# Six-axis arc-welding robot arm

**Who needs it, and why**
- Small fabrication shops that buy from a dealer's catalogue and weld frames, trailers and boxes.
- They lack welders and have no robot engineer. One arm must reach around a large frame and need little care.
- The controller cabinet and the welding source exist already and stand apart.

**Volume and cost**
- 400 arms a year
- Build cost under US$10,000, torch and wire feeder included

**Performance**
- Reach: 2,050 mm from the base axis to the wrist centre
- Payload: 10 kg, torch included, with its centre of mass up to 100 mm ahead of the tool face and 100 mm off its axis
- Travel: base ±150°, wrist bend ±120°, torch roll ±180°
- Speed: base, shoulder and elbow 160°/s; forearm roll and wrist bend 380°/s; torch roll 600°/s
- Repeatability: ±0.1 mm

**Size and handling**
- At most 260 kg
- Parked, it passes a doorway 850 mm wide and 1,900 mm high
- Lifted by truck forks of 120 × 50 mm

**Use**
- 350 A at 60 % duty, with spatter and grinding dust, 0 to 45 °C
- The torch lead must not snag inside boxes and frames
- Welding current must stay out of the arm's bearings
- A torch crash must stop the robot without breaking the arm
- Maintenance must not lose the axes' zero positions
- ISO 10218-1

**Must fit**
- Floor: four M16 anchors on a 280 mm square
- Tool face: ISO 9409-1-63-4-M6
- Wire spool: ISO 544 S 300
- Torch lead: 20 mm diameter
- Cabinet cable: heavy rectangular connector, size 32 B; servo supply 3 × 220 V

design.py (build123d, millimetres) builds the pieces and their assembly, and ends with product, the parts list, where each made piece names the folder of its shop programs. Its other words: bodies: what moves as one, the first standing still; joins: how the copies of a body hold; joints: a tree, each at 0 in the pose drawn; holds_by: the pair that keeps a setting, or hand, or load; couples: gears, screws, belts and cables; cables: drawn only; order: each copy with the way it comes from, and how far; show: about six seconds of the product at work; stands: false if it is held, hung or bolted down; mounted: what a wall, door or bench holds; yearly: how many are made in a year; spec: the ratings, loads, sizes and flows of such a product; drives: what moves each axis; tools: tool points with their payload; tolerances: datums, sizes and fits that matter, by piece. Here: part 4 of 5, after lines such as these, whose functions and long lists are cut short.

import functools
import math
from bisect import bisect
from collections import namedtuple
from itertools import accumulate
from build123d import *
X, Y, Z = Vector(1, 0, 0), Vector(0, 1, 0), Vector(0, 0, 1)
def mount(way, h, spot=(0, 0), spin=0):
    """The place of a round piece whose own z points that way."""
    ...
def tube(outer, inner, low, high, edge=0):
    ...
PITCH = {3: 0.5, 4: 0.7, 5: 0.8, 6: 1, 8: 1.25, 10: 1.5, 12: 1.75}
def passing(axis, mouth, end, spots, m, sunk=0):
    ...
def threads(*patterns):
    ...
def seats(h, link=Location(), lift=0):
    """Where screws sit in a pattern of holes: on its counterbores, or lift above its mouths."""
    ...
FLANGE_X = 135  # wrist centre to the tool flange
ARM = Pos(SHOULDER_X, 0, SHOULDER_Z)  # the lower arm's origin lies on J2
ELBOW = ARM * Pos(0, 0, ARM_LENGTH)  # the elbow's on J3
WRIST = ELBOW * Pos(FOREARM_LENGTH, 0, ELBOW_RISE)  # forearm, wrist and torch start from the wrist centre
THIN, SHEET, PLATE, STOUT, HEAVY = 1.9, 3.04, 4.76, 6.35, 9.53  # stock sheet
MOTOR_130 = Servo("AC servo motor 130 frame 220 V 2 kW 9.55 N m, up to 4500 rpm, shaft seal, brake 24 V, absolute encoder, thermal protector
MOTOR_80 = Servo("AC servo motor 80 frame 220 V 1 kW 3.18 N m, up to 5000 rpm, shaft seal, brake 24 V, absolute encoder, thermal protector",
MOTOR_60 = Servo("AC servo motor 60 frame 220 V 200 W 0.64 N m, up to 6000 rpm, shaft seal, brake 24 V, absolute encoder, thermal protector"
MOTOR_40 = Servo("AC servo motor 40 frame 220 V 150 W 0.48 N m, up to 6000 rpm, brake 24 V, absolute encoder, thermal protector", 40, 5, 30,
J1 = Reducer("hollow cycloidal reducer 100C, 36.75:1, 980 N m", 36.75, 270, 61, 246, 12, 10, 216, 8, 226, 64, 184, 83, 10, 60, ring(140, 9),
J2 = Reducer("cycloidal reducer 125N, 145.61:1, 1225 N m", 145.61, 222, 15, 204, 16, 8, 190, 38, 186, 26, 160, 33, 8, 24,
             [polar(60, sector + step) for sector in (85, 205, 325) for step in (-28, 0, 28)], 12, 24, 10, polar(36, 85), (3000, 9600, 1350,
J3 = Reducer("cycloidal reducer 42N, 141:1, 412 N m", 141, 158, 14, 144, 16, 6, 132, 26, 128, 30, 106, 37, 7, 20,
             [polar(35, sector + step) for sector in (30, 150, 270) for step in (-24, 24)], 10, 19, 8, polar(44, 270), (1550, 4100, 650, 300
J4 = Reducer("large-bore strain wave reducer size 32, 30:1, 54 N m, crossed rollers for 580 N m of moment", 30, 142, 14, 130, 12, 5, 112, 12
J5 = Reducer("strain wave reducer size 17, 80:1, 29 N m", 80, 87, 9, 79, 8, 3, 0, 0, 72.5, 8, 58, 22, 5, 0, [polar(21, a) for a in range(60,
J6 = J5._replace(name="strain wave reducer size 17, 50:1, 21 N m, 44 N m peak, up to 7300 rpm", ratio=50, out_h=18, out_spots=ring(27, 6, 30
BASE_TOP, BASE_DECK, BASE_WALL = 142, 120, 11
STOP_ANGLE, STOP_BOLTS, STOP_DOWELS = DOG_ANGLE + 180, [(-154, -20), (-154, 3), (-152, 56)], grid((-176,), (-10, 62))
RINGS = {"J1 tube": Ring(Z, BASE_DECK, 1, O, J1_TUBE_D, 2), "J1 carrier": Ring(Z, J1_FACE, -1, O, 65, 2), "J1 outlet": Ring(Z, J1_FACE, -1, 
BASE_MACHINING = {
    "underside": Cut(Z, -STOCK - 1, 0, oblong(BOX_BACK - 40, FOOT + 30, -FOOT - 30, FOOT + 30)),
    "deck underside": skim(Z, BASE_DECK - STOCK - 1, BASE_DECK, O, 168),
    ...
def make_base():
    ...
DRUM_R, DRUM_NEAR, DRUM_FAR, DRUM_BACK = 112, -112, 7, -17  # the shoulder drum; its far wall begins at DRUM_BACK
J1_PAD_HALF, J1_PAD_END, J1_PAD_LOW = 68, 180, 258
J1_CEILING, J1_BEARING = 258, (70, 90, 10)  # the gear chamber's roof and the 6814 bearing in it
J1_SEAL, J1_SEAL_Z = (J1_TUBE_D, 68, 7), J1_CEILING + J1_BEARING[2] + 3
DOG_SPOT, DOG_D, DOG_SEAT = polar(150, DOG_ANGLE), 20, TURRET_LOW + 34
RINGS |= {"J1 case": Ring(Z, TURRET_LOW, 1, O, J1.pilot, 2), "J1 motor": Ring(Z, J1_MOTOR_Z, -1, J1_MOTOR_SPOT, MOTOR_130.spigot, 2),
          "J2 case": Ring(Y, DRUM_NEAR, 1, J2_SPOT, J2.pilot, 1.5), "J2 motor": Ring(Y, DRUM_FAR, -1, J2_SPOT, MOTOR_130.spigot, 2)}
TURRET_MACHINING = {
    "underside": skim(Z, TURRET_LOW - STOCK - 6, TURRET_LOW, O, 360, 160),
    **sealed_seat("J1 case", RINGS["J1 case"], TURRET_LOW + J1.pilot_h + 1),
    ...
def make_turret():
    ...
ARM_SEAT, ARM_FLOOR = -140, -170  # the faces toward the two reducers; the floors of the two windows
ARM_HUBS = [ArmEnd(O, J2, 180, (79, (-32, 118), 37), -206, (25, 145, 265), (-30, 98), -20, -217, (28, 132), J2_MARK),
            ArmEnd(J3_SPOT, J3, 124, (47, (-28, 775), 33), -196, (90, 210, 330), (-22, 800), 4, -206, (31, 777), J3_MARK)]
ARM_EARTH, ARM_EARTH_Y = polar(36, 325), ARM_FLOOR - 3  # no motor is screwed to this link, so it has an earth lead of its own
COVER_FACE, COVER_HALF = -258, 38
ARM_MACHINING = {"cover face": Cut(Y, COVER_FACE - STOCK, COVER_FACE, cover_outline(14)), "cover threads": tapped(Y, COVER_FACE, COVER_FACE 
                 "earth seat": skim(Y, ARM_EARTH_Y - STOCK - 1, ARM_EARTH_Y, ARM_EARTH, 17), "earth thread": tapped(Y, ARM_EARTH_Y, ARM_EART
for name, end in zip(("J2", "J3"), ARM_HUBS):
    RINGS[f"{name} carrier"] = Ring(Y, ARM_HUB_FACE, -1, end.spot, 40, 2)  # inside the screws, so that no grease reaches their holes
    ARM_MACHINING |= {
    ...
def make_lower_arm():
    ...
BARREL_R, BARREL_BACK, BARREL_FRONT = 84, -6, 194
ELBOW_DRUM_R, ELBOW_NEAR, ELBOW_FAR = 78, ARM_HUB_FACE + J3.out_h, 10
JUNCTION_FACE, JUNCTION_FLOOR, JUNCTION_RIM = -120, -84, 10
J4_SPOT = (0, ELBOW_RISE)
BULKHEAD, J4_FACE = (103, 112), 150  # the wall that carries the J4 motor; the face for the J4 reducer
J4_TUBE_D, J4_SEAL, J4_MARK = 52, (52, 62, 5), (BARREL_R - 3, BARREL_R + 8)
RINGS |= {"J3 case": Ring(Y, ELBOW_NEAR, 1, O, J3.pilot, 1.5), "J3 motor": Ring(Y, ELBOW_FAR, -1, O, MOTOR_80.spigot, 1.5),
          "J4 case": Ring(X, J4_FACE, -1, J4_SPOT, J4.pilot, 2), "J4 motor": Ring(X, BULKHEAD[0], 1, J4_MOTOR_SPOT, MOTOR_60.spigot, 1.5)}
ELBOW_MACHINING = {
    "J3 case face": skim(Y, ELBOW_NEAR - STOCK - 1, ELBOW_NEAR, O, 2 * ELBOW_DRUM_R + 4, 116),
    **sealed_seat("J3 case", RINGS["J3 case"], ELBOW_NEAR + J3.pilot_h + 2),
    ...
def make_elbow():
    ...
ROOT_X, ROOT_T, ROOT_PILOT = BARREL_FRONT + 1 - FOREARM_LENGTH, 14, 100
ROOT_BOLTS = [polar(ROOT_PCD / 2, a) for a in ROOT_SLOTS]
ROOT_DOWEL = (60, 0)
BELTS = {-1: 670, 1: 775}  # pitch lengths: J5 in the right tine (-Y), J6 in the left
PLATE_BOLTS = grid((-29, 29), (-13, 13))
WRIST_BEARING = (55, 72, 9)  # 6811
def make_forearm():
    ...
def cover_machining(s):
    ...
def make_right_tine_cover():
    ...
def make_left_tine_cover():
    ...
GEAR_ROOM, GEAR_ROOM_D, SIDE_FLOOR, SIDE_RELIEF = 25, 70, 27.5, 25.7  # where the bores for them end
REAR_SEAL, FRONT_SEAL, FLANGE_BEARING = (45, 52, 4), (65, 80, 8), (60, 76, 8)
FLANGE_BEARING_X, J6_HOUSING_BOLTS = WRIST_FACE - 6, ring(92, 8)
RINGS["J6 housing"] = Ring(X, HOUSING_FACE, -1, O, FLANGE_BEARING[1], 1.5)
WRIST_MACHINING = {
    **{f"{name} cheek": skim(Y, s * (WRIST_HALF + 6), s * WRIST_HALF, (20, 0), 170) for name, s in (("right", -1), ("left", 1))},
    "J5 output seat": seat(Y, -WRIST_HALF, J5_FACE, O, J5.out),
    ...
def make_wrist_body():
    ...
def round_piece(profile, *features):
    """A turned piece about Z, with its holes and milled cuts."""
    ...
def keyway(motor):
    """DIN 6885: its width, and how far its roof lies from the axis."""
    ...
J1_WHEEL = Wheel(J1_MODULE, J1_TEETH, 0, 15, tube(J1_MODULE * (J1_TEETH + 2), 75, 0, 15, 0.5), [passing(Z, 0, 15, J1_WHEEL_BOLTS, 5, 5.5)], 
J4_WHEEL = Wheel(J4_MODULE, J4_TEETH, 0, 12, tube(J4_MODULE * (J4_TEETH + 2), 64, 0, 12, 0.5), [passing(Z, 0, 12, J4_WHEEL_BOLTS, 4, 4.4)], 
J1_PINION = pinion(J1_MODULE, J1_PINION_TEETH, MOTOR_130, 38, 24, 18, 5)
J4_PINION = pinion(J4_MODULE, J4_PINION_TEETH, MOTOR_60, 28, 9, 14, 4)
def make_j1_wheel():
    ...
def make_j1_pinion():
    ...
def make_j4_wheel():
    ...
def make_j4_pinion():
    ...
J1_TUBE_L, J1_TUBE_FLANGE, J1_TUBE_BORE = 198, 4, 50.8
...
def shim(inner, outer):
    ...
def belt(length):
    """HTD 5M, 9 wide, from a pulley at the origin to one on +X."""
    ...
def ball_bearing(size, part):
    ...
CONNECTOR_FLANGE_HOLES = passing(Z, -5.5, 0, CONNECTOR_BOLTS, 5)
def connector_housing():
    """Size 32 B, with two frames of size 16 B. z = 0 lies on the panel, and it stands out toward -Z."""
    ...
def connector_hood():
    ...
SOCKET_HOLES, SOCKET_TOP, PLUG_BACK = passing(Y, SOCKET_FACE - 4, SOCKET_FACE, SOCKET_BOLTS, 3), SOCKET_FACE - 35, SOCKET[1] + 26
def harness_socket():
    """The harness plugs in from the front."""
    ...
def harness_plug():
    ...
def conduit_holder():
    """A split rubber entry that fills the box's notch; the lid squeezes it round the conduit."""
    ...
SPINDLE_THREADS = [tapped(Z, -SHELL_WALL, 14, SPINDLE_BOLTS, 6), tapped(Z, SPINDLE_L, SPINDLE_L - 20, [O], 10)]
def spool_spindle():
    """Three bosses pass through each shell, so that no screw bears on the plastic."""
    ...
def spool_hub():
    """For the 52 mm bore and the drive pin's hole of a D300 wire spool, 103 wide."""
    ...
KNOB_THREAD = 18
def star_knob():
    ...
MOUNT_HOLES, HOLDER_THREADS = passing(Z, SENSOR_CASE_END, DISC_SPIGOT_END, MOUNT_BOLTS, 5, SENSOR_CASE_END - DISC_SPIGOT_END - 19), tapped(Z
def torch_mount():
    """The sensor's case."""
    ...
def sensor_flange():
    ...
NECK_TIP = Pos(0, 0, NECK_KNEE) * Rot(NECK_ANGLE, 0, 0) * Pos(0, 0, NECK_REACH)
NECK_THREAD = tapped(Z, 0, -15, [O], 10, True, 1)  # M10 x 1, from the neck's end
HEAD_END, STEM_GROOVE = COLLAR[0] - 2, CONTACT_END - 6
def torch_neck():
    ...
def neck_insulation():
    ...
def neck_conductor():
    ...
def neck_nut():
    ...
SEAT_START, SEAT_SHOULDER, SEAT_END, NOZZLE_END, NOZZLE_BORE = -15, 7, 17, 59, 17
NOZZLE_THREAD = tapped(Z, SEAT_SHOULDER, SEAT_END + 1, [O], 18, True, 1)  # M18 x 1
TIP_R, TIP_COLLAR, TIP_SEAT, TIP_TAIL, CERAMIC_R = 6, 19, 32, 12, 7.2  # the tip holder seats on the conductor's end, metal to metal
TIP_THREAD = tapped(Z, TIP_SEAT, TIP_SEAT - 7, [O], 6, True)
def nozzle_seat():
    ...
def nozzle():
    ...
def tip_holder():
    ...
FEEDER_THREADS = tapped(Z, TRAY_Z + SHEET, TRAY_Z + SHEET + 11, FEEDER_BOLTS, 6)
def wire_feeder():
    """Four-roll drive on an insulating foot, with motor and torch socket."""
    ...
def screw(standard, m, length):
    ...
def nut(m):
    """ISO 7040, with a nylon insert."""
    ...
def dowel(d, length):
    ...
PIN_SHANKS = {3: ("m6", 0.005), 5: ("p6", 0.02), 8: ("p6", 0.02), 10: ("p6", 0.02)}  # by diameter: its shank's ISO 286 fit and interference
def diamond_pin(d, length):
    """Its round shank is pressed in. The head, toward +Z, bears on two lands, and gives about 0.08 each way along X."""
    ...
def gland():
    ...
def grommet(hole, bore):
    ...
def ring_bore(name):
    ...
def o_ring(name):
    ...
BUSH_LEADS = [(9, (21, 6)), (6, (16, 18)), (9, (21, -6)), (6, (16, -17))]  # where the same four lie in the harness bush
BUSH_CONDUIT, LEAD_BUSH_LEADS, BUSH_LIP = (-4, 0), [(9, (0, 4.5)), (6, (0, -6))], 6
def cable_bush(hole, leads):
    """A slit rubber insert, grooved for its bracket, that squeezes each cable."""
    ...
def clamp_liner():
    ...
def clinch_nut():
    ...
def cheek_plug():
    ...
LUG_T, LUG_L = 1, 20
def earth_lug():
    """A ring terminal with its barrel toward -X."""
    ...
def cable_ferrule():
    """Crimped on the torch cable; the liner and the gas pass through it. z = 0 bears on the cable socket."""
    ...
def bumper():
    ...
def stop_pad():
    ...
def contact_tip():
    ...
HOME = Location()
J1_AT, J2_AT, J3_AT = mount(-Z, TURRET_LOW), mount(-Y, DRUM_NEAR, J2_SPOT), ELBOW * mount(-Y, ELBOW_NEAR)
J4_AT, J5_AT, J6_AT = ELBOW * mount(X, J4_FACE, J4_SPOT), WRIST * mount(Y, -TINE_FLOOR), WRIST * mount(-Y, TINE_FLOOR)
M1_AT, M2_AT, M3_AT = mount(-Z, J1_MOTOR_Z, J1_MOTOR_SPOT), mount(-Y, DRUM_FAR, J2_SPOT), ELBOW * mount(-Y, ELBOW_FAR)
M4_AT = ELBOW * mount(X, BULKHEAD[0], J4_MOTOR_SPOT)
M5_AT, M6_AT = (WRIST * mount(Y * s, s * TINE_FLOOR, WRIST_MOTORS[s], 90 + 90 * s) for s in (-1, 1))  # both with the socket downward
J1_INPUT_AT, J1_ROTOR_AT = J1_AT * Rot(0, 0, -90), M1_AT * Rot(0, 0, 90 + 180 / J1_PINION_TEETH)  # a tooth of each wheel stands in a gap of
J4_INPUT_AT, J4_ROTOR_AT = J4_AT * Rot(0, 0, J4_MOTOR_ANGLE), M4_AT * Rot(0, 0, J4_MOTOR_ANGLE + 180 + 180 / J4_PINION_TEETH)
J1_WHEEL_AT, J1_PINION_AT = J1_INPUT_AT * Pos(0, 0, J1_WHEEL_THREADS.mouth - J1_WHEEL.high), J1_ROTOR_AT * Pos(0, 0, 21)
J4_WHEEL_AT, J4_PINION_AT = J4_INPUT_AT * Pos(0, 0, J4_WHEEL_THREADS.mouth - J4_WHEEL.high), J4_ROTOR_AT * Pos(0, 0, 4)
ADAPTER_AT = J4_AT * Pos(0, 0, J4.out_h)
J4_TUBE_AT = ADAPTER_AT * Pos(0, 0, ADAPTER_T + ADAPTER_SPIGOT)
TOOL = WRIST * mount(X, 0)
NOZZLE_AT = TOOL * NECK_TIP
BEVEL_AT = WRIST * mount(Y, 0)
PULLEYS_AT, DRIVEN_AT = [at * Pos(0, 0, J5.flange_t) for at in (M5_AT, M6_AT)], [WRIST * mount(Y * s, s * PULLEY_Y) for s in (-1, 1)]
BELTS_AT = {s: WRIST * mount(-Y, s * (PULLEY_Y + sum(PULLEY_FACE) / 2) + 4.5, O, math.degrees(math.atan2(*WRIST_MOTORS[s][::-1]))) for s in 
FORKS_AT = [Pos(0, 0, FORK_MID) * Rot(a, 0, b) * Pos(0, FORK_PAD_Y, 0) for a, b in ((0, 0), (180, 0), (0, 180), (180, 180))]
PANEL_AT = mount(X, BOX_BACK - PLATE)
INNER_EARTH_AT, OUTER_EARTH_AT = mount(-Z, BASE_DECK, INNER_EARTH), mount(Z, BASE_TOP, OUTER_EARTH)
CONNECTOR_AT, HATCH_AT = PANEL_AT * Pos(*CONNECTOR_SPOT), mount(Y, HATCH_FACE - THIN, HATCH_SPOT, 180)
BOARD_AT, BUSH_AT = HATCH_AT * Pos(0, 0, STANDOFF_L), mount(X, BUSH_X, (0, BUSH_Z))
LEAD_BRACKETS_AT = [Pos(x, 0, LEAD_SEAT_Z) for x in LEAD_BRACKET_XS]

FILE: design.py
LEAD_BUSHES_AT = [at * mount(-Y, LEAD_BUSH_Y, (0, LEAD_BUSH_Z)) for at in LEAD_BRACKETS_AT]
ARM_EARTH_AT = ARM * mount(-Y, ARM_EARTH_Y, ARM_EARTH, 235)
DOG_AT, J1_TUBE_AT, STOP_AT = mount(-Z, DOG_SEAT, DOG_SPOT), Pos(0, 0, BASE_DECK), Pos(0, 0, BASE_TOP)
STOP_PADS_AT = [STOP_AT * Rot(0, 0, STOP_ANGLE) * mount(Y * s, s * LUG_HALF, STOP_PAD_SPOT) for s in (-1, 1)]
SPOOL_BRACKET_AT = Pos(0, J1_PAD_END, 0)
SHELLS_AT = [mount(Y, J1_PAD_END + STOUT, SPOOL_SPOT, -OUTLET_ANGLE), mount(-Y, J1_PAD_END + STOUT + 2 * SHELL_DEPTH + SHELL_GAP, SPOOL_SPOT, OUTLET_ANGLE)]
SPINDLE_AT = SHELLS_AT[0] * Pos(0, 0, SHELL_WALL)
ARM_COVER_AT = ARM * mount(-Y, COVER_FACE)
CLAMPS_AT = [ARM * mount(-Y, end.clamp_y, end.clamp, end.lean) for end in ARM_HUBS]
BUMPERS_AT = [ARM * mount(Y, ARM_SEAT, end.bumper) for end in ARM_HUBS]
CAP_AT, LID_AT, REAR_AT = ELBOW * mount(Y, ELBOW_FAR), ELBOW * mount(-Y, JUNCTION_FACE - GASKET_SET), ELBOW * mount(X, BARREL_BACK - SHEET)
SIDE_PLATE_AT, FRONT_PLATE_AT = ELBOW * mount(-Y, -TRAY_HALF), ELBOW * mount(X, TRAY_X[1])
PLUGS_AT = lambda along, h: [at * mount(-Y, h, (0, along)) for at in (M1_AT, M2_AT)]
WASHER_T = 0.8  # ISO 7089, M4


def on_key(wheel_at, thread, motor, length):
    """A set screw whose tip bears on the motor's key."""
    return [wheel_at * mount(X, keyway(motor)[1] - 0.3 + length, thread.spots[0])]


# Every screw: its standard, thread, length and places. Cap screws are class 12.9; all go in with thread locker, which also seals the threads that open into grease
SCREWS = {
    "Carrier screw": ("ISO4762", 12, 35, seats(BASE_MACHINING["carrier holes"])),
    "J1 tube screw": ("ISO4762", 4, 14, seats(J1_TUBE_HOLES, J1_TUBE_AT)),
    "Fork screw": ("ISO4762", 10, 25, [s for at in FORKS_AT for s in seats(FORK_HOLES, at)]),
    "Stop block screw": ("ISO4762", 10, 30, seats(STOP_HOLES, STOP_AT)),
    "Panel screw": ("ISO4762", 5, 16, seats(PANEL_HOLES[0], PANEL_AT)),
    "Connector screw": ("ISO4762", 5, 10, seats(CONNECTOR_FLANGE_HOLES, CONNECTOR_AT)),
    "Harness bracket screw": ("ISO4762", 4, 8, seats(HARNESS_BRACKET_HOLES[0])),
    "Hatch screw": ("ISO7380", 4, 8, seats(HATCH_HOLES[0], HATCH_AT)),
    "Board screw": ("ISO7380", 3, 6, [BOARD_AT * Pos(*spot, 1.6) for spot in BOARD_BOLTS]),
    "Inner earth screw": ("ISO4762", 5, 10, [INNER_EARTH_AT * Pos(0, 0, LUG_T)]),
    "Outer earth screw": ("ISO4762", 5, 10, [OUTER_EARTH_AT * Pos(0, 0, LUG_T)]),
    "Base plug": ("DIN908", 10, 8, seats(BASE_MACHINING["plug thread"])),
    "J1 case screw": ("ISO4762", 10, 80, seats(case_holes(J1), J1_AT)),
    "J1 wheel screw": ("ISO4762", 5, 16, seats(J1_WHEEL.holes[0], J1_WHEEL_AT)),
    "J1 pinion screw": ("ISO4026", 5, 6, on_key(J1_PINION_AT, J1_PINION.holes[0], MOTOR_130, 6)),
    "J1 motor screw": ("ISO4762", 8, 25, seats(motor_holes(MOTOR_130), M1_AT)),
    "J1 inlet plug": ("DIN908", 10, 8, seats(TURRET_MACHINING["J1 inlet thread"])),
    "Lead bracket screw": ("ISO4762", 6, 12, [s for at in LEAD_BRACKETS_AT for s in seats(LEAD_BRACKET_HOLES[0], at)]),
    "J2 case screw": ("ISO4762", 8, 30, seats(case_holes(J2), J2_AT)),
    "J2 pinion screw": ("ISO4026", 5, 6, on_key(M2_AT, input_thread(MOTOR_130), MOTOR_130, 6)),
    "J2 motor screw": ("ISO4762", 8, 25, seats(motor_holes(MOTOR_130), M2_AT)),
    "Turret plug": ("DIN908", 10, 8, seats(TURRET_MACHINING["drum plug thread"])),
    "Spool bracket screw": ("ISO4762", 8, 20, seats(SPOOL_BRACKET_HOLES[0], SPOOL_BRACKET_AT)),
    "Spindle screw": ("ISO7380", 6, 20, seats(SPOOL_BRACKET_HOLES[1], SPOOL_BRACKET_AT)),
    "J2 output screw": ("ISO4762", 12, 35, seats(ARM_MACHINING["J2 carrier holes"], ARM)),
    "J3 output screw": ("ISO4762", 10, 30, seats(ARM_MACHINING["J3 carrier holes"], ARM)),
    "Arm plug": ("DIN908", 10, 8, seats(ARM_MACHINING["J2 plug thread"], ARM) + seats(ARM_MACHINING["J3 plug thread"], ARM)),
    "Bumper screw": ("ISO4762", 8, 55, [at * Pos(0, 0, BUMPER_PIN[-1][1]) for at in BUMPERS_AT]),
    "Arm earth screw": ("ISO4762", 5, 10, [ARM_EARTH_AT * Pos(0, 0, LUG_T)]),
    "Clamp screw": ("ISO7380", 5, 12, [s for at in CLAMPS_AT for s in seats(CLAMP_HOLES, at)]),
    "Arm cover screw": ("ISO7380", 4, 8, seats(ARM_COVER_HOLES, ARM_COVER_AT)),
    "J3 case screw": ("ISO4762", 6, 25, seats(case_holes(J3), J3_AT)),
    "J3 pinion screw": ("ISO4026", 5, 6, on_key(M3_AT, input_thread(MOTOR_80), MOTOR_80, 6)),
    "J3 motor screw": ("ISO4762", 6, 20, seats(motor_holes(MOTOR_80), M3_AT)),
    "J3 inlet plug": ("DIN906", 10, 8, seats(ELBOW_MACHINING["J3 inlet thread"], ELBOW, -0.5)),
    "Cap screw": ("ISO4762", 4, 14, seats(MOTOR_CAP_HOLES, CAP_AT)),
    "J4 case screw": ("ISO4762", 5, 22, seats(case_holes(J4), J4_AT)),
    "J4 wheel screw": ("ISO4762", 4, 14, seats(J4_WHEEL.holes[0], J4_WHEEL_AT)),
    "J4 pinion screw": ("ISO4026", 4, 5, on_key(J4_PINION_AT, J4_PINION.holes[0], MOTOR_60, 5)),
    "J4 motor screw": ("ISO4762", 5, 16, seats(motor_holes(MOTOR_60), M4_AT)),
    "Rear cover screw": ("ISO7380", 4, 10, seats(REAR_HOLES, REAR_AT)),

    "Socket screw": ("ISO4762", 3, 10, seats(SOCKET_HOLES, ELBOW)),
    "Lid screw": ("ISO4762", 3, 12, seats(LID_HOLES, LID_AT)),
    "Stay screw": ("ISO4762", 8, 20, seats(STAY_HOLES[0], ELBOW)),
    "Tray screw": ("ISO4762", 6, 20, seats(TRAY_HOLES[0], ELBOW)),
    "Feeder screw": ("ISO4762", 6, 12, seats(TRAY_HOLES[1], ELBOW)),
    "Side plate screw": ("ISO7380", 5, 16, seats(SIDE_PLATE_HOLES[0], SIDE_PLATE_AT)),
    "Front plate screw": ("ISO7380", 5, 16, seats(FRONT_PLATE_HOLES[0], FRONT_PLATE_AT)),
    "J4 output screw": ("ISO4762", 6, 20, seats(ADAPTER_HOLES[0], ADAPTER_AT)),
    "J4 tube screw": ("ISO4762", 3, 10, seats(J4_TUBE_HOLES, J4_TUBE_AT)),
    "Root screw": ("ISO4762", 5, 30, seats(passing(X, ROOT_X + ROOT_T, ROOT_X, ROOT_BOLTS, 5), WRIST)),
    "J5 case screw": ("ISO4762", 3, 16, seats(case_holes(J5), J5_AT)),
    "J6 case screw": ("ISO4762", 3, 16, seats(case_holes(J6), J6_AT)),
    "J5 motor screw": ("ISO4762", 3, 10, seats(motor_holes(MOTOR_40), M5_AT)),
    "J6 motor screw": ("ISO4762", 3, 10, seats(motor_holes(MOTOR_40), M6_AT)),
    "J5 plate screw": ("ISO4762", 4, 14, [M5_AT * Pos(*spot, PLATE + WASHER_T) for spot in PLATE_BOLTS]),
    "J6 plate screw": ("ISO4762", 4, 14, [M6_AT * Pos(*spot, PLATE + WASHER_T) for spot in PLATE_BOLTS]),
    "Pulley screw": ("ISO4026", 3, 4, [s for at in PULLEYS_AT + DRIVEN_AT for s in on_key(at, PULLEY_THREAD, MOTOR_40, 4)]),
    "Hollow mitre screw": ("ISO4026", 4, 8, [TOOL * mount(X, MITRE_FLAT.floor + 8, HOLLOW_MITRE_THREAD.spots[0])]),
    "Right cover screw": ("ISO4762", 3, 10, seats(cover_machining(-1)["screw holes"], WRIST)),
    "Left cover screw": ("ISO4762", 3, 10, seats(cover_machining(1)["screw holes"], WRIST)),
    "J5 output screw": ("ISO4762", 4, 16, seats(WRIST_MACHINING["J5 output holes"], WRIST)),
    "J6 output screw": ("ISO4762", 5, 16, seats(SIDE_MITRE_HOLES[0], BEVEL_AT)),
    "Wrist port plug": ("DIN906", 6, 6, seats(WRIST_MACHINING["port threads"], WRIST)),
    "J6 housing screw": ("ISO4762", 4, 22, seats(J6_HOUSING_CUTS["screw holes"], TOOL)),
    "Tool flange screw": ("ISO4762", 4, 35, seats(TOOL_FLANGE_CUTS["spindle screws"], TOOL)),
    "Insulator screw": ("ISO4762", 6, 16, seats(INSULATOR_HOLES["flange screws"], TOOL, INSULATOR_WASHER[-1])),
    "Mount screw": ("ISO4762", 5, 30, seats(MOUNT_HOLES, TOOL)),
    "Holder screw": ("ISO4762", 3, 10, seats(passing(Z, SENSOR_END + HOLDER_FLANGE, SENSOR_END, HOLDER_BOLTS, 3), TOOL)),
}
NUTS = {"Tray nut": (6, [ELBOW * mount(-Z, TRAY_Z - STOUT, spot) for spot in STAY_TOP_BOLTS]),
        "Side plate nut": (5, [ELBOW * mount(Y, SHEET - TRAY_HALF, spot) for spot in SIDE_BOLTS]),
        "Front plate nut": (5, [ELBOW * mount(-X, TRAY_X[1] - SHEET, spot) for spot in FRONT_BOLTS])}
# Every dowel: diameter, length and the place of its middle
DOWELS = {f"J{k + 1} dowel": (unit.dowel, 2 * unit.dowel + (unit is J4), at * Pos(*unit.dowel_spot, unit.out_h)) for k, (unit, at) in enumerate(zip((J1, J2, J3, J4, J5), (J1_AT, J2_AT, J3_AT, J4_AT, J5_AT)))}
DOWELS |= {"J6 dowel": (J6.dowel, 14, J6_AT * Pos(*J6.dowel_spot, J6.out_h + 3)), "Root dowel": (6, 16, WRIST * mount(X, ROOT_X, ROOT_DOWEL)), "Spindle dowel": (4, 8, TOOL * Pos(*FLANGE_DOWEL, SPINDLE_END)),
           "Tool dowel": (6, 12, TOOL * Pos(*TOOL_DOWEL, FLANGE_X)), "Mount dowel": (5, 10, TOOL * Pos(*MOUNT_DOWEL, DISC_SPIGOT_END)), "Holder dowel": (3, 10, TOOL * Pos(*HOLDER_DOWEL, SENSOR_END)),
           "Neck key": (NECK_KEY.d, 8, TOOL * mount(X, CONTACT_D / 2 + 4.2, NECK_KEY.spots[0]))}
DOWELS |= {f"{name} stop dowel": (10, 24, STOP_AT * Pos(*spot)) for name, spot in zip(("Right", "Left"), STOP_DOWELS)}
# On J1 to J4 the output's spigot centres the link, and a diamond pin only clocks it: each is pressed in with its waist along the radius.
# J4's stands in the adapter, whose flat front takes the anvil, with its head toward the reducer
DIAMONDS = {f"J{k + 1} dowel": Rot(0, 0, math.degrees(math.atan2(*unit.dowel_spot[::-1]))) * Rot(180 * (unit is J4), 0, 0) for k, unit in enumerate((J1, J2, J3, J4))}
DIAMONDS["Holder dowel"] = HOME  # its waist points at the neck holder's spigot


def screws(name):
    return [at * screw(*SCREWS[name][:3]) for at in SCREWS[name][3]]


def nuts(name):
    shape = nut(NUTS[name][0])
    return [at * shape for at in NUTS[name][1]]


def pinned(name):
    d, length, at = DOWELS[name]
    return at * DIAMONDS.get(name, HOME) * Pos(0, 0, -length / 2) * (diamond_pin if name in DIAMONDS else dowel)(d, length)


def copies(places, shape):
    return [at * shape for at in places]


if __name__ == "__main__":
    assembly = Compound(children=[
        HOME * make_base(),  # Base-1
        *copies(FORKS_AT, make_fork_bracket()),  # Fork bracket
        STOP_AT * make_stop_block(),  # Stop block-1
        *copies(STOP_PADS_AT, stop_pad()),  # Stop pad
        J1_TUBE_AT * make_j1_guard_tube(),  # J1 guard tube-1
        J1_TUBE_AT * Pos(0, 0, J1_TUBE_L) * make_j1_tube_mouth(),  # J1 tube mouth-1
        PANEL_AT * make_connector_panel(),  # Connector panel-1
        CONNECTOR_AT * connector_housing(),  # Connector housing-1
        CONNECTOR_AT * connector_hood(),  # Connector hood-1
        HATCH_AT * make_battery_hatch(),  # Battery hatch-1
        *copies([BOARD_AT * Pos(*spot, -STANDOFF_L) for spot in BOARD_BOLTS], round_piece(tube(4.2, 3, 0, STANDOFF_L))),  # Standoff
        BOARD_AT * make_battery_board(),  # Battery board-1
        HOME * make_harness_bracket(),  # Harness bracket-1
        BUSH_AT * cable_bush(BUSH_HOLE, [*BUSH_LEADS, (CONDUIT_D, BUSH_CONDUIT)]),  # Harness bush-1
        *copies([INNER_EARTH_AT, ARM_EARTH_AT], earth_lug()),  # Earth lug
        OUTER_EARTH_AT * round_piece(tube(10, 5.3, 0, LUG_T)),  # Earth washer-1
        HOME * make_turret(),  # Turret-1
        DOG_AT * make_stop_dog(),  # Stop dog-1
        J1_INPUT_AT * centre_gear(),  # J1 centre gear-1
        J1_WHEEL_AT * make_j1_wheel(),  # J1 wheel-1
        J1_PINION_AT * make_j1_pinion(),  # J1 pinion-1
        Pos(0, 0, J1_CEILING) * ball_bearing(J1_BEARING, "inner"),  # Centre bearing inner-1
        Pos(0, 0, J1_CEILING) * ball_bearing(J1_BEARING, "outer"),  # Centre bearing outer-1
        Pos(0, 0, J1_SEAL_Z) * lip_seal(J1_SEAL[0] - 0.4, *J1_SEAL[1:]),  # J1 tube seal-1
        *copies(PLUGS_AT(POWER_PLUG, -82), round_plug(30, 24, 30)),  # Power plug
        *copies(PLUGS_AT(SIGNAL_PLUG, -70), round_plug(23, 18, 18)),  # Encoder plug
        *copies(LEAD_BRACKETS_AT, make_lead_bracket()),  # Lead bracket
        *copies(LEAD_BUSHES_AT, cable_bush(LEAD_BUSH_HOLE, LEAD_BUSH_LEADS)),  # Lead bush
        M2_AT * input_pinion(J2, MOTOR_130, DRUM_FAR - DRUM_NEAR),  # J2 input gear-1
        SPOOL_BRACKET_AT * make_spool_bracket(),  # Spool bracket-1
        *copies(SHELLS_AT, make_spool_shell()),  # Spool shell
        SPINDLE_AT * spool_spindle(),  # Spool spindle-1
        SPINDLE_AT * spool_hub(),  # Spool hub-1
        SHELLS_AT[1] * mount(-Z, 0) * star_knob(),  # Shell screw-1
        ARM * make_lower_arm(),  # Lower arm-1
        ARM_COVER_AT * make_arm_cover(),  # Arm cover-1
        *copies(CLAMPS_AT, make_conduit_clamp()),  # Conduit clamp
        *copies(CLAMPS_AT, clamp_liner()),  # Clamp liner
        *copies(BUMPERS_AT, bumper()),  # Bumper
        *copies(BUMPERS_AT, make_bumper_pin()),  # Bumper pin
        ELBOW * make_elbow(),  # Elbow housing-1
        M3_AT * input_pinion(J3, MOTOR_80, ELBOW_FAR - ELBOW_NEAR),  # J3 input gear-1
        CAP_AT * make_motor_cap(),  # Motor cap-1
        ELBOW * harness_socket(),  # Harness socket-1
        ELBOW * harness_plug(),  # Harness plug-1
        ELBOW * mount(-Y, JUNCTION_FACE) * make_lid_gasket(),  # Lid gasket-1
        LID_AT * make_junction_lid(),  # Junction lid-1
        ELBOW * conduit_holder(),  # Conduit holder-1
        *copies(seats(ELBOW_MACHINING["gland threads"], ELBOW), gland()),  # Gland
        REAR_AT * make_rear_cover(),  # Rear cover-1
        REAR_AT * Pos(*J4_SPOT) * grommet(GROMMET_D, 28),  # Grommet-1
        *copies([FRONT_PLATE_AT * Pos(*spot) for spot in LEAD_SPOTS], grommet(LEAD_HOLE, 13)),  # Lead grommet
        ELBOW * make_feeder_stay(),  # Feeder stay-1
        ELBOW * make_feeder_tray(),  # Feeder tray-1
        SIDE_PLATE_AT * make_feeder_side_plate(),  # Feeder side plate-1
        *copies([SIDE_PLATE_AT * Pos(*spot, SHEET) for spot in CLINCH_SPOTS], clinch_nut()),  # Clinch nut
        FRONT_PLATE_AT * make_feeder_front_plate(),  # Feeder front plate-1
        ELBOW * wire_feeder(),  # Wire feeder-1
        J4_INPUT_AT * j4_wave_generator(),  # J4 wave generator-1
        J4_WHEEL_AT * make_j4_wheel(),  # J4 wheel-1
        J4_PINION_AT * make_j4_pinion(),  # J4 pinion-1
        ELBOW * mount(-X, BULKHEAD[0] + J4_SEAL[2], J4_SPOT) * lip_seal(J4_SEAL[0] - 0.4, *J4_SEAL[1:]),  # J4 tube seal-1
        ADAPTER_AT * make_forearm_adapter(),  # Forearm adapter-1
        J4_TUBE_AT * make_j4_guard_tube(),  # J4 guard tube-1
        WRIST * make_forearm(),  # Forearm-1
        WRIST * make_right_tine_cover(),  # Right tine cover-1
        WRIST * make_left_tine_cover(),  # Left tine cover-1
        *copies([M5_AT, M6_AT], make_motor_plate()),  # Motor plate
        *copies([at * Pos(*spot, PLATE) for at in (M5_AT, M6_AT) for spot in PLATE_BOLTS], round_piece(tube(9, 4.3, 0, WASHER_T))),  # Plate washer
        *copies([M5_AT, M6_AT], wrist_plug_body(-MOTOR_40.frame / 2 - WRIST_PLUG_OUT)),  # Wrist plug
        *copies(PULLEYS_AT, toothed_pulley(True)),  # Pulley
        *copies(DRIVEN_AT, toothed_pulley(False)),  # Driven pulley
        BELTS_AT[-1] * belt(BELTS[-1]),  # J5 belt-1
        BELTS_AT[1] * belt(BELTS[1]),  # J6 belt-1
        J5_AT * tine_wave_generator(J5),  # J5 wave generator-1
        J6_AT * tine_wave_generator(J6),  # J6 wave generator-1
        BEVEL_AT * make_bevel_shaft(),  # Bevel shaft-1
        BEVEL_AT * Pos(0, 0, SIDE_MITRE_BACK) * shim(*SIDE_SHIM),  # Side shim-1
        BEVEL_AT * side_mitre_gear(),  # Side mitre gear-1
        BEVEL_AT * Pos(0, 0, WRIST_BEARING_Y) * ball_bearing(WRIST_BEARING, "inner"),  # Wrist bearing inner-1
        BEVEL_AT * Pos(0, 0, WRIST_BEARING_Y) * ball_bearing(WRIST_BEARING, "outer"),  # Wrist bearing outer-1
        WRIST * make_wrist_body(),  # Wrist body-1
        *copies(seats(WRIST_MACHINING["J5 output holes"]._replace(head=None), WRIST), cheek_plug()),  # Cheek plug
        TOOL * mount(-Z, GEAR_ROOM - 0.5) * lip_seal(2 * SEAL_R - 0.4, *REAR_SEAL[1:]),  # J6 rear seal-1
        TOOL * make_j6_spindle(),  # J6 spindle-1
        TOOL * hollow_mitre_gear(),  # Hollow mitre gear-1
        TOOL * Pos(0, 0, SPINDLE_COLLAR) * shim(FLANGE_BEARING[0], FRONT_SEAL[0]),  # Spindle shim-1
        TOOL * Pos(0, 0, FLANGE_BEARING_X) * ball_bearing(FLANGE_BEARING, "inner"),  # Flange bearing inner-1
        TOOL * Pos(0, 0, FLANGE_BEARING_X) * ball_bearing(FLANGE_BEARING, "outer"),  # Flange bearing outer-1
        TOOL * make_j6_housing(),  # J6 housing-1
        TOOL * Pos(0, 0, J6_SEAM - FRONT_SEAL[2]) * lip_seal(FRONT_SEAL[0] - 0.4, *FRONT_SEAL[1:]),  # J6 front seal-1
        TOOL * make_tool_flange(),  # Tool flange-1
        TOOL * make_wrist_sleeve(),  # Wrist sleeve-1
        TOOL * make_insulator(),  # Insulator-1
        *copies(seats(INSULATOR_HOLES["flange screws"], TOOL), round_piece(tube(*INSULATOR_WASHER))),  # Insulator washer
        TOOL * torch_mount(),  # Torch mount-1
        TOOL * sensor_flange(),  # Sensor flange-1
        TOOL * make_neck_holder(),  # Neck holder-1
        TOOL * make_neck_bush(),  # Neck bush-1
        TOOL * make_cable_socket(),  # Cable socket-1
        TOOL * Pos(0, 0, CABLE_END) * cable_ferrule(),  # Cable ferrule-1
        TOOL * torch_neck(),  # Torch neck-1
        TOOL * neck_insulation(),  # Neck insulation-1
        TOOL * neck_conductor(),  # Neck conductor-1
        TOOL * Pos(0, 0, STEM_GROOVE + 1) * Torus(STEM_D / 2 - 0.6, 0.75),  # Neck O-ring-1
        TOOL * neck_nut(),  # Neck nut-1
        NOZZLE_AT * nozzle_seat(),  # Nozzle seat-1
        NOZZLE_AT * round_piece(tube(2 * CERAMIC_R, 2 * TIP_R + 0.1, 0, TIP_COLLAR, 0.2)),  # Tip insulator-1
        NOZZLE_AT * tip_holder(),  # Tip holder-1
        NOZZLE_AT * Pos(0, 0, TIP_SEAT) * contact_tip(),  # Contact tip-1
        NOZZLE_AT * nozzle(),  # Nozzle-1
        J1_AT * reducer_case(J1),  # J1 reducer case-1
        J1_AT * reducer_bearing(J1),  # J1 main bearing-1
        J1_AT * reducer_seal(J1),  # J1 oil seal-1
        J1_AT * reducer_output(J1),  # J1 reducer output-1
        J2_AT * reducer_case(J2),  # J2 reducer case-1
        J2_AT * reducer_bearing(J2),  # J2 main bearing-1
        J2_AT * reducer_seal(J2),  # J2 oil seal-1
        J2_AT * reducer_output(J2),  # J2 reducer output-1
        J3_AT * reducer_case(J3),  # J3 reducer case-1
        J3_AT * reducer_bearing(J3),  # J3 main bearing-1
        J3_AT * reducer_seal(J3),  # J3 oil seal-1
        J3_AT * reducer_output(J3),  # J3 reducer output-1
        J4_AT * reducer_case(J4),  # J4 reducer case-1
        J4_AT * reducer_bearing(J4),  # J4 main bearing-1
        J4_AT * reducer_seal(J4),  # J4 oil seal-1
        J4_AT * reducer_output(J4),  # J4 reducer output-1
        J5_AT * reducer_case(J5),  # J5 reducer case-1
        J5_AT * reducer_bearing(J5),  # J5 main bearing-1
        J5_AT * reducer_seal(J5),  # J5 oil seal-1
        J5_AT * reducer_output(J5),  # J5 reducer output-1
        J6_AT * reducer_case(J6),  # J6 reducer case-1
        J6_AT * reducer_bearing(J6),  # J6 main bearing-1
        J6_AT * reducer_seal(J6),  # J6 oil seal-1
        J6_AT * reducer_output(J6),  # J6 reducer output-1
        M1_AT * servo_stator(MOTOR_130),  # J1 stator-1
        J1_ROTOR_AT * servo_rotor(MOTOR_130),  # J1 rotor-1
        M1_AT * servo_brake(MOTOR_130),  # J1 brake-1
        M1_AT * servo_encoder(MOTOR_130),  # J1 encoder-1
        M2_AT * servo_stator(MOTOR_130),  # J2 stator-1
        M2_AT * servo_rotor(MOTOR_130),  # J2 rotor-1
        M2_AT * servo_brake(MOTOR_130),  # J2 brake-1
        M2_AT * servo_encoder(MOTOR_130),  # J2 encoder-1
        M3_AT * servo_stator(MOTOR_80),  # J3 stator-1
        M3_AT * servo_rotor(MOTOR_80),  # J3 rotor-1
        M3_AT * servo_brake(MOTOR_80),  # J3 brake-1
        M3_AT * servo_encoder(MOTOR_80),  # J3 encoder-1
        M4_AT * servo_stator(MOTOR_60),  # J4 stator-1
        J4_ROTOR_AT * servo_rotor(MOTOR_60),  # J4 rotor-1
        M4_AT * servo_brake(MOTOR_60),  # J4 brake-1
        M4_AT * servo_encoder(MOTOR_60),  # J4 encoder-1
        M5_AT * servo_stator(MOTOR_40),  # J5 stator-1
        M5_AT * servo_rotor(MOTOR_40),  # J5 rotor-1
        M5_AT * servo_brake(MOTOR_40),  # J5 brake-1
        M5_AT * servo_encoder(MOTOR_40),  # J5 encoder-1
        M6_AT * servo_stator(MOTOR_40),  # J6 stator-1
        M6_AT * servo_rotor(MOTOR_40),  # J6 rotor-1
        M6_AT * servo_brake(MOTOR_40),  # J6 brake-1
        M6_AT * servo_encoder(MOTOR_40),  # J6 encoder-1
        HOME * o_ring("J1 tube"),  # J1 tube O-ring-1
        HOME * o_ring("J1 carrier"),  # J1 carrier O-ring-1
        HOME * o_ring("J1 outlet"),  # J1 outlet O-ring-1
        HOME * o_ring("J1 case"),  # J1 case O-ring-1
        HOME * o_ring("J1 motor"),  # J1 motor O-ring-1
        HOME * o_ring("J2 case"),  # J2 case O-ring-1
        HOME * o_ring("J2 motor"),  # J2 motor O-ring-1
        ARM * o_ring("J2 carrier"),  # J2 carrier O-ring-1
        ARM * o_ring("J3 carrier"),  # J3 carrier O-ring-1
        ELBOW * o_ring("J3 case"),  # J3 case O-ring-1
        ELBOW * o_ring("J3 motor"),  # J3 motor O-ring-1
        ELBOW * o_ring("J4 case"),  # J4 case O-ring-1
        ELBOW * o_ring("J4 motor"),  # J4 motor O-ring-1
        ADAPTER_AT * o_ring("J4 output"),  # J4 output O-ring-1
        ADAPTER_AT * o_ring("J4 tube"),  # J4 tube O-ring-1
        WRIST * o_ring("J6 housing"),  # J6 housing O-ring-1
        pinned("J1 dowel"),  # J1 dowel-1
        pinned("J2 dowel"),  # J2 dowel-1
        pinned("J3 dowel"),  # J3 dowel-1
        pinned("J4 dowel"),  # J4 dowel-1
        pinned("J5 dowel"),  # J5 dowel-1
        pinned("J6 dowel"),  # J6 dowel-1
        pinned("Root dowel"),  # Root dowel-1
        pinned("Tool dowel"),  # Tool dowel-1
        pinned("Spindle dowel"),  # Spindle dowel-1
        pinned("Mount dowel"),  # Mount dowel-1
        pinned("Holder dowel"),  # Holder dowel-1
        pinned("Neck key"),  # Neck key-1
        pinned("Right stop dowel"),  # Right stop dowel-1
        pinned("Left stop dowel"),  # Left stop dowel-1
        *screws("Carrier screw"),  # Carrier screw
        *screws("J1 tube screw"),  # J1 tube screw
        *screws("Fork screw"),  # Fork screw
        *screws("Stop block screw"),  # Stop block screw
        *screws("Panel screw"),  # Panel screw
        *screws("Connector screw"),  # Connector screw
        *screws("Harness bracket screw"),  # Harness bracket screw
        *screws("Hatch screw"),  # Hatch screw
        *screws("Board screw"),  # Board screw
        *screws("Inner earth screw"),  # Inner earth screw
        *screws("Outer earth screw"),  # Outer earth screw
        *screws("Base plug"),  # Base plug
        *screws("J1 case screw"),  # J1 case screw
        *screws("J1 wheel screw"),  # J1 wheel screw
        *screws("J1 pinion screw"),  # J1 pinion screw
        *screws("J1 motor screw"),  # J1 motor screw
        *screws("J1 inlet plug"),  # J1 inlet plug
        *screws("Lead bracket screw"),  # Lead bracket screw
        *screws("J2 case screw"),  # J2 case screw
        *screws("J2 pinion screw"),  # J2 pinion screw
        *screws("J2 motor screw"),  # J2 motor screw
        *screws("Turret plug"),  # Turret plug
        *screws("Spool bracket screw"),  # Spool bracket screw
        *screws("Spindle screw"),  # Spindle screw
        *screws("J2 output screw"),  # J2 output screw
        *screws("J3 output screw"),  # J3 output screw
        *screws("Arm plug"),  # Arm plug
        *screws("Bumper screw"),  # Bumper screw
        *screws("Arm earth screw"),  # Arm earth screw
        *screws("Clamp screw"),  # Clamp screw
        *screws("Arm cover screw"),  # Arm cover screw
        *screws("J3 case screw"),  # J3 case screw
        *screws("J3 pinion screw"),  # J3 pinion screw
        *screws("J3 motor screw"),  # J3 motor screw
        *screws("J3 inlet plug"),  # J3 inlet plug
        *screws("Cap screw"),  # Cap screw
        *screws("J4 case screw"),  # J4 case screw
        *screws("J4 wheel screw"),  # J4 wheel screw
        *screws("J4 pinion screw"),  # J4 pinion screw
        *screws("J4 motor screw"),  # J4 motor screw
        *screws("Rear cover screw"),  # Rear cover screw
        *screws("Socket screw"),  # Socket screw
        *screws("Lid screw"),  # Lid screw
        *screws("Stay screw"),  # Stay screw
        *screws("Tray screw"),  # Tray screw
        *screws("Feeder screw"),  # Feeder screw
        *screws("Side plate screw"),  # Side plate screw
        *screws("Front plate screw"),  # Front plate screw
        *screws("J4 output screw"),  # J4 output screw
        *screws("J4 tube screw"),  # J4 tube screw
        *screws("Root screw"),  # Root screw
        *screws("J5 case screw"),  # J5 case screw
        *screws("J5 motor screw"),  # J5 motor screw
        *screws("J6 motor screw"),  # J6 motor screw
        *screws("J5 plate screw"),  # J5 plate screw
        *screws("J6 plate screw"),  # J6 plate screw
        *screws("Pulley screw"),  # Pulley screw

        *screws("Hollow mitre screw"),  # Hollow mitre screw
        *screws("Right cover screw"),  # Right cover screw
        *screws("Left cover screw"),  # Left cover screw
        *screws("J5 output screw"),  # J5 output screw
        *screws("J6 case screw"),  # J6 case screw
        *screws("J6 output screw"),  # J6 output screw
        *screws("Wrist port plug"),  # Wrist port plug
        *screws("J6 housing screw"),  # J6 housing screw
        *screws("Tool flange screw"),  # Tool flange screw
        *screws("Insulator screw"),  # Insulator screw
        *screws("Mount screw"),  # Mount screw
        *screws("Holder screw"),  # Holder screw
        *nuts("Tray nut"),  # Tray nut
        *nuts("Side plate nut"),  # Side plate nut
        *nuts("Front plate nut"),  # Front plate nut
    ])


# ---------------------------------------------------------------- the product

YELLOW, BLACK, PALE = "#f7c600 paint", "black paint", "#e8e6e1 paint"
IRON, DUCTILE, CAST_ALU, ALU, STEEL, GEAR_STEEL = "cast iron", "ductile iron", "aluminium A356", "aluminium 6061-T6", "mild steel S235", "case-hardening steel 16MnCr5"
ALLOY_STEEL, SHEET_STEEL = "alloy steel 42CrMo4", "steel DC01"
MADE = {
    "Base": (IRON, BLACK), "Fork bracket": (STEEL, BLACK), "Stop block": (ALLOY_STEEL, BLACK), "J1 guard tube": ("steel C45", "blackened steel"), "J1 tube mouth": ("acetal (POM)", "black plastic"),
    "Connector panel": (STEEL, BLACK), "Harness bracket": (STEEL, BLACK), "Battery hatch": (SHEET_STEEL, BLACK), "Battery board": ("FR4", "green"),
    "Turret": (DUCTILE, YELLOW), "Stop dog": (ALLOY_STEEL, YELLOW), "J1 wheel": (GEAR_STEEL, "steel"), "J1 pinion": (GEAR_STEEL, "steel"), "Lead bracket": (STEEL, BLACK),
    "Spool bracket": (STEEL, PALE), "Spool shell": ("ABS", "#e8e6e1 plastic"),
    "Lower arm": (DUCTILE, YELLOW), "Arm cover": (SHEET_STEEL, YELLOW), "Conduit clamp": (SHEET_STEEL, YELLOW), "Bumper pin": (ALLOY_STEEL, YELLOW),
    "Elbow housing": (CAST_ALU, YELLOW), "Motor cap": (CAST_ALU, YELLOW), "Junction lid": (ALU, YELLOW), "Lid gasket": ("rubber NBR", "black rubber"), "Rear cover": ("aluminium 5052-H32", YELLOW),
    "Feeder stay": (STEEL, BLACK), "Feeder tray": (STEEL, BLACK), "Feeder side plate": (STEEL, BLACK), "Feeder front plate": (STEEL, BLACK),
    "J4 wheel": (GEAR_STEEL, "steel"), "J4 pinion": (GEAR_STEEL, "steel"), "Forearm adapter": ("aluminium 7075-T6", "aluminium"), "J4 guard tube": ("steel C45", "blackened steel"),
    "Forearm": (CAST_ALU, YELLOW), "Right tine cover": (CAST_ALU, YELLOW), "Left tine cover": (CAST_ALU, YELLOW), "Motor plate": (ALU, "aluminium"),
    "Bevel shaft": (ALLOY_STEEL, "steel"), "Wrist body": (CAST_ALU, YELLOW), "J6 spindle": (ALLOY_STEEL, "steel"), "J6 housing": (ALU, BLACK),
    "Tool flange": ("steel C45", "blackened steel"), "Wrist sleeve": ("PTFE", "white plastic"), "Insulator": ("phenolic laminate", "#dedcd6 plastic"), "Neck holder": (ALU, BLACK),
    "Neck bush": ("phenolic laminate", "#dedcd6 plastic"), "Cable socket": ("brass C360", "brass"),
}
pieces = {name: {"folder": name.lower().replace(" ", "_"), "material": material, "finish": finish} for name, (material, finish) in MADE.items()}


def male(d, pitch, start, end):
    return {"male": True, "d": d, "pitch": pitch, "from": [0, 0, start], "to": [0, 0, end]}


pieces["Stop dog"]["threads"] = [male(10, PITCH[10], -RELIEF, -DOG_THREAD)]


def buy(name, sold_as, finish, grams, material="steel", *patterns):
    pieces[name] = {"bought": sold_as, "finish": finish, "material": material, "grams": grams} | ({"threads": threads(*patterns)} if patterns else {})


UNITS, MOTORS = (J1, J2, J3, J4, J5, J6), (MOTOR_130, MOTOR_130, MOTOR_80, MOTOR_60, MOTOR_40, MOTOR_40)
INPUTS = ("J1 centre gear", "J2 input gear", "J3 input gear", "J4 wave generator", "J5 wave generator", "J6 wave generator")
INPUT_THREADS = ([J1_WHEEL_THREADS], [input_thread(MOTOR_130)], [input_thread(MOTOR_80)], [J4_WHEEL_THREADS], [], [])
for k, (unit, motor) in enumerate(zip(UNITS, MOTORS)):
    j = f"J{k + 1}"
    buy(f"{j} reducer case", unit.name, (BLACK, YELLOW, YELLOW, "steel", "steel", "steel")[k], unit.grams[0])
    buy(f"{j} reducer output", unit.name, BLACK if unit is J1 else "steel", unit.grams[1], "steel", output_threads(unit))
    buy(f"{j} main bearing", unit.name, "chrome", unit.grams[2])
    buy(f"{j} oil seal", unit.name, "#5a2d22 rubber", round(unit.out * unit.race / 45), "rubber FKM")
    buy(INPUTS[k], unit.name, "steel", unit.grams[3], "steel", *INPUT_THREADS[k])
    for part, finish, grams in zip(("stator", "rotor", "brake", "encoder"), ("#2c2d30 paint", "steel", "#2c2d30 paint", "#3c3d40 paint"), motor.grams):
        buy(f"{j} {part}", motor.name, finish, grams)
for part in ("inner", "outer"):
    buy(f"Centre bearing {part}", "ball bearing 6814-2RS 70x90x10", "steel", 46 if part == "inner" else 88)
    buy(f"Wrist bearing {part}", "ball bearing 6811-2RS 55x72x9", "steel", 29 if part == "inner" else 55)
    buy(f"Flange bearing {part}", "slim crossed-roller bearing 60x76x8", "steel", 32 if part == "inner" else 58)
buy("J1 tube seal", "radial shaft seal 56x68x7 FKM", "#5a2d22 rubber", 12, "rubber FKM")
buy("J4 tube seal", "radial shaft seal 52x62x5 FKM", "#5a2d22 rubber", 7, "rubber FKM")
buy("J6 rear seal", "radial shaft seal 45x52x4 FKM", "#5a2d22 rubber", 4, "rubber FKM")
buy("J6 front seal", "radial shaft seal 65x80x8 FKM", "#5a2d22 rubber", 18, "rubber FKM")
buy("Side shim", "shim ring DIN 988 40x50x0.5", "steel", 2.8)
buy("Spindle shim", "shim ring 60x65x0.5", "steel", 1.9)
buy("Connector housing", "heavy-duty modular connector 32B: 12 contacts 40 A, 24 contacts 16 A, 500 V, 72 signal contacts, gas coupling, earth", BLACK, 520, "aluminium")
buy("Connector hood", "heavy-duty modular connector 32B: 12 contacts 40 A, 24 contacts 16 A, 500 V, 72 signal contacts, gas coupling, earth", BLACK, 680, "aluminium")
buy("Power plug", "keyed angle plug for motor and brake, 7 pins, 40 A 500 V", "#2c2d30 paint", 90, "zinc")
buy("Encoder plug", "keyed angle plug for encoder, 7 pins", "#2c2d30 paint", 45, "zinc")
for name, grams in (("Harness socket", 70), ("Harness plug", 55)):
    buy(name, "modular keyed connector with latch, power and signal in separate chambers: 4 contacts 20 A, 12 contacts 5 A, 400 V, 42 signal contacts, gas coupling", "grey plastic", grams, "PBT-GF30")
buy("Wrist plug", "keyed hybrid plug with latch for motor, brake and encoder", "black plastic", 8, "PBT-GF30")
buy("Conduit holder", "split rubber cable entry 32 square, for a 28 conduit", "black rubber", 20, "rubber NBR")
buy("Bumper", "urethane sleeve 28 x 19.4 x 22, 95 Shore A", "#d9b23a plastic", 8, "polyurethane rubber")
buy("Stop pad", "urethane pad 22 x 36 x 5, 95 Shore A", "black rubber", 5, "polyurethane rubber")
buy("Clamp liner", "slit rubber sleeve 32 x 27.4 x 40", "black rubber", 11, "rubber NBR")
buy("Grommet", "rubber grommet 44 x 28", "black rubber", 12, "rubber NBR")
buy("Lead grommet", "rubber grommet 18 x 13", "black rubber", 2, "rubber NBR")
buy("Harness bush", "slit rubber cable insert 58, five holes", "black rubber", 42, "rubber NBR")
buy("Lead bush", "slit rubber cable insert 26, two holes", "black rubber", 10, "rubber NBR")
SPOOL_HOLDER = "insulating hub for D300 wire spools, with drive pin, retaining collar and adjustable friction brake"
buy("Spool spindle", SPOOL_HOLDER, "black plastic", 220, "PA6-GF30", *SPINDLE_THREADS)
buy("Spool hub", SPOOL_HOLDER, "black plastic", 120, "PA6-GF30")
buy("Shell screw", "star knob 50 with flange, M10 x 18", "black plastic", 55, "PA6-GF30")
pieces["Shell screw"]["threads"] = [male(10, PITCH[10], 0, -KNOB_THREAD)]
buy("Cheek plug", "ribbed rubber blanking plug 8", "black rubber", 0.3, "rubber NBR")
buy("Earth lug", "ring terminal M5, 6 mm2", "tin", 2, "copper")
buy("Cable ferrule", "torch cable ferrule M12, 350 A", "brass", 68, "brass")
pieces["Cable ferrule"]["threads"] = [male(12, PITCH[12], 0, FERRULE_THREAD)]
pieces |= {f"{name} O-ring": {"bought": f"ORING {ring_bore(name)}x{o.cord}", "material": "rubber NBR", "finish": "black rubber"} for name, o in RINGS.items()}
buy("Wire feeder", "robot wire feeder, four rolls, 24 V 80 W, with encoder and gas valve", "#1c1c1e paint", 3200, "aluminium", FEEDER_THREADS)
buy("Side mitre gear", "spiral mitre gear module 1.5, 44 teeth, hardened and ground, for bolting", "steel", 170)
buy("Hollow mitre gear", "spiral mitre gear module 1.5, 44 teeth, hardened and ground, bore 45", "steel", 190, "steel", HOLLOW_MITRE_THREAD)
buy("Pulley", "toothed pulley HTD 16-5M-09 with two flanges, bore 8 with keyway", "aluminium", 17, "aluminium", PULLEY_THREAD)
buy("Driven pulley", "toothed pulley HTD 16-5M-09 without flanges, bore 8 with keyway", "aluminium", 13, "aluminium", PULLEY_THREAD)
for name, s in (("J5 belt", -1), ("J6 belt", 1)):
    buy(name, f"toothed belt HTD {BELTS[s]}-5M-9", "black rubber", round(BELTS[s] * 0.035), "rubber CR")
SENSOR = "hollow torch collision sensor, sprung and self-centring, gives way at 15 N m, with a normally closed switch"
buy("Torch mount", SENSOR, BLACK, 620, "aluminium")
buy("Sensor flange", SENSOR, BLACK, 150, "aluminium", HOLDER_THREADS)
NECK = "gas-cooled robot torch neck 350 A, 32 degrees, keyed, with insulated jacket and nut"
for name, finish, grams, material in (("Torch neck", BLACK, 170, "brass"), ("Neck insulation", "white plastic", 24, "phenolic laminate"), ("Neck conductor", "copper", 220, "copper"), ("Neck O-ring", "black rubber", 0.1, "rubber FKM"),
                                      ("Neck nut", BLACK, 85, "brass"), ("Nozzle seat", "#e4e4e0 paint", 36, "brass")):
    buy(name, NECK, finish, grams, material)
pieces["Neck conductor"]["threads"] = [threads(NECK_THREAD)[0] | {end: list((NECK_TIP * Pos(0, 0, z)).position) for end, z in (("from", NECK_THREAD.mouth), ("to", NECK_THREAD.end))}]
pieces["Neck nut"]["threads"], pieces["Nozzle seat"]["threads"] = [male(NUT_THREAD.d, NUT_THREAD.pitch, HOLDER_END, COLLAR[1])], [male(NOZZLE_THREAD.d, NOZZLE_THREAD.pitch, SEAT_SHOULDER, SEAT_END)]
buy("Tip insulator", "ceramic insulating sleeve 14.4 x 12.1 x 19 for MIG torches", "white plastic", 3, "ceramic")
buy("Tip holder", "MIG tip holder and gas diffuser, M10 x 1 to M6", "brass", 28, "brass", TIP_THREAD)
pieces["Tip holder"]["threads"].append(male(NECK_THREAD.d, NECK_THREAD.pitch, 0, -TIP_TAIL))
buy("Nozzle", "MIG gas nozzle, conical, 12 mm mouth, M18 x 1, chromed copper", "chrome", 45, "copper", NOZZLE_THREAD)
buy("Contact tip", "MIG contact tip M6 x 30 for 1.2 mm wire", "copper", 9, "copper")
pieces["Contact tip"]["threads"] = [male(6, PITCH[6], 0, -6)]
pieces |= {"Gland": {"bought": "GLAND M16", "finish": "#f7c600 plastic"}, "Standoff": {"bought": f"STANDOFF M3x{STANDOFF_L}"}, "Earth washer": {"bought": "ISO7089 M5"},
           "Plate washer": {"bought": "ISO7089 M4"}, "Insulator washer": {"bought": "ISO7089 M6"}, "Clinch nut": {"bought": "CLINCH M6", "finish": BLACK}}
PAINTED = dict.fromkeys(("J2 case screw", "J3 case screw", "J2 output screw", "J3 output screw", "Arm plug", "Turret plug", "J1 inlet plug", "J3 inlet plug", "Clamp screw", "Cap screw", "Rear cover screw"), YELLOW)
PAINTED["Spindle screw"] = PALE
PLUGS = {"DIN908": "grease port plug M{} with sealing ring", "DIN906": "headless grease port plug M{}, precoated"}
for name, (standard, m, length, _) in SCREWS.items():
    pieces[name] = {"bought": f"{standard} M{m}x{length}", "finish": PAINTED.get(name, "blackened steel")}
    if standard in PLUGS:
        pieces[name] |= {"bought": PLUGS[standard].format(m), "material": "steel", "grams": 7 if standard == "DIN908" else m * m * length / 200, "threads": [male(m, PITCH[m], 0, -length)]}
pieces |= {name: {"bought": f"ISO7040 M{m}", "finish": "blackened steel"} for name, (m, _) in NUTS.items()}
for name, (d, length, _) in DOWELS.items():
    if name in DIAMONDS:
        buy(name, f"diamond locating pin {d} x {length}, hardened and ground, shank {PIN_SHANKS[d][0]}", "steel", round(d * d * length / 200, 1))
    else:
        pieces[name] = {"bought": f"ISO2338 {d}x{length}"}
COUNTS = {name: len(entry[-1]) for name, entry in (SCREWS | NUTS).items()}
COUNTS |= {"Fork bracket": 4, "Standoff": 4, "Cheek plug": len(J5.out_spots), "Clinch nut": len(CLINCH_SPOTS), "Plate washer": 2 * len(PLATE_BOLTS), "Insulator washer": len(TOOL_BOLTS)}
COUNTS |= dict.fromkeys(("Stop pad", "Lead bracket", "Lead bush", "Spool shell", "Conduit clamp", "Clamp liner", "Bumper", "Bumper pin", "Gland", "Power plug", "Encoder plug", "Lead grommet", "Motor plate", "Wrist plug"), 2)


def every(names):
    """The copies of the pieces in a list with commas; a name that has its number stands for that copy."""
    return [copy for name in names.split(", ") for copy in ([name] if name[-1].isdigit() else [f"{name}-{k + 1}" for k in range(COUNTS.get(name, 1))])]


def case(k):
    return f"J{k} reducer case, J{k} main bearing, J{k} oil seal"


def motor_case(k):
    return f"J{k} stator, J{k} brake, J{k} encoder"


NECK_UNIT = "Torch neck, Neck insulation, Neck conductor, Neck O-ring, Neck nut, Nozzle seat"
bodies = {
    "base": every("Base, J1 reducer output"),
    "turret": every(f"Turret, {case(1)}, {case(2)}, {motor_case(1)}, {motor_case(2)}, Stop dog, J1 inlet plug, Centre bearing outer, J1 tube seal, Power plug, Encoder plug, J1 case screw, J1 motor screw, J2 case screw, "
                    "J2 motor screw, Turret plug, Spool bracket, Spool shell, Spool spindle, Spool bracket screw, Spindle screw, Shell screw, J1 case O-ring, J1 motor O-ring, J2 case O-ring, J2 motor O-ring, "
                    "Lead bracket, Lead bush, Lead bracket screw"),
    "spool hub": every("Spool hub"),
    "lower arm": every("Lower arm, J2 reducer output, J3 reducer output, J2 dowel, J3 dowel, J2 output screw, J3 output screw, Arm plug, Bumper, Bumper screw, Conduit clamp, Clamp screw, Arm cover, Arm cover screw, "
                       "J2 carrier O-ring, J3 carrier O-ring, Bumper pin, Clamp liner, Earth lug-2, Arm earth screw"),
    "elbow": every(f"Elbow housing, {case(3)}, {case(4)}, {motor_case(3)}, {motor_case(4)}, J3 case screw, J3 motor screw, J4 case screw, J4 motor screw, J4 tube seal, Motor cap, Cap screw, Junction lid, Lid screw, Harness socket, Socket screw, "
                   "Conduit holder, Gland, Rear cover, Rear cover screw, Grommet, Feeder stay, Stay screw, Feeder tray, Tray screw, Tray nut, Feeder side plate, Side plate screw, Side plate nut, Feeder front plate, "
                   "Front plate screw, Front plate nut, Lead grommet, Wire feeder, Feeder screw, J3 inlet plug, J3 case O-ring, J3 motor O-ring, J4 case O-ring, J4 motor O-ring, Harness plug, Lid gasket, Clinch nut"),
    "forearm": every(f"Forearm, J4 reducer output, J4 dowel, Forearm adapter, J4 output screw, J4 guard tube, J4 tube screw, Root dowel, Root screw, {case(5)}, J5 case screw, {motor_case(5)}, {motor_case(6)}, "
                     f"{case(6)}, J6 case screw, Motor plate, Plate washer, Wrist plug, J5 motor screw, J6 motor screw, J5 plate screw, J6 plate screw, J5 belt, J6 belt, "
                     "Right tine cover, Right cover screw, Left tine cover, Left cover screw, J4 output O-ring, J4 tube O-ring"),
    "wrist": every("Wrist body, J5 reducer output, J5 dowel, J5 output screw, Cheek plug, Wrist bearing outer, Wrist port plug, J6 rear seal, Flange bearing outer, J6 housing, J6 housing O-ring, J6 housing screw, J6 front seal"),
    "torch": every("Tool flange, J6 spindle, Hollow mitre gear, Hollow mitre screw, Spindle shim, Flange bearing inner, Spindle dowel, Tool flange screw, Wrist sleeve, Tool dowel, Insulator, Insulator washer, Insulator screw, "
                   "Mount dowel, Torch mount, Mount screw"),
    "neck": every(f"Sensor flange, Holder dowel, Neck holder, Holder screw, Neck key, Neck bush, Cable socket, Cable ferrule, {NECK_UNIT}, Tip insulator, Tip holder, Contact tip, Nozzle"),
    "J1 input": every("J1 centre gear, J1 wheel, J1 wheel screw, Centre bearing inner"),
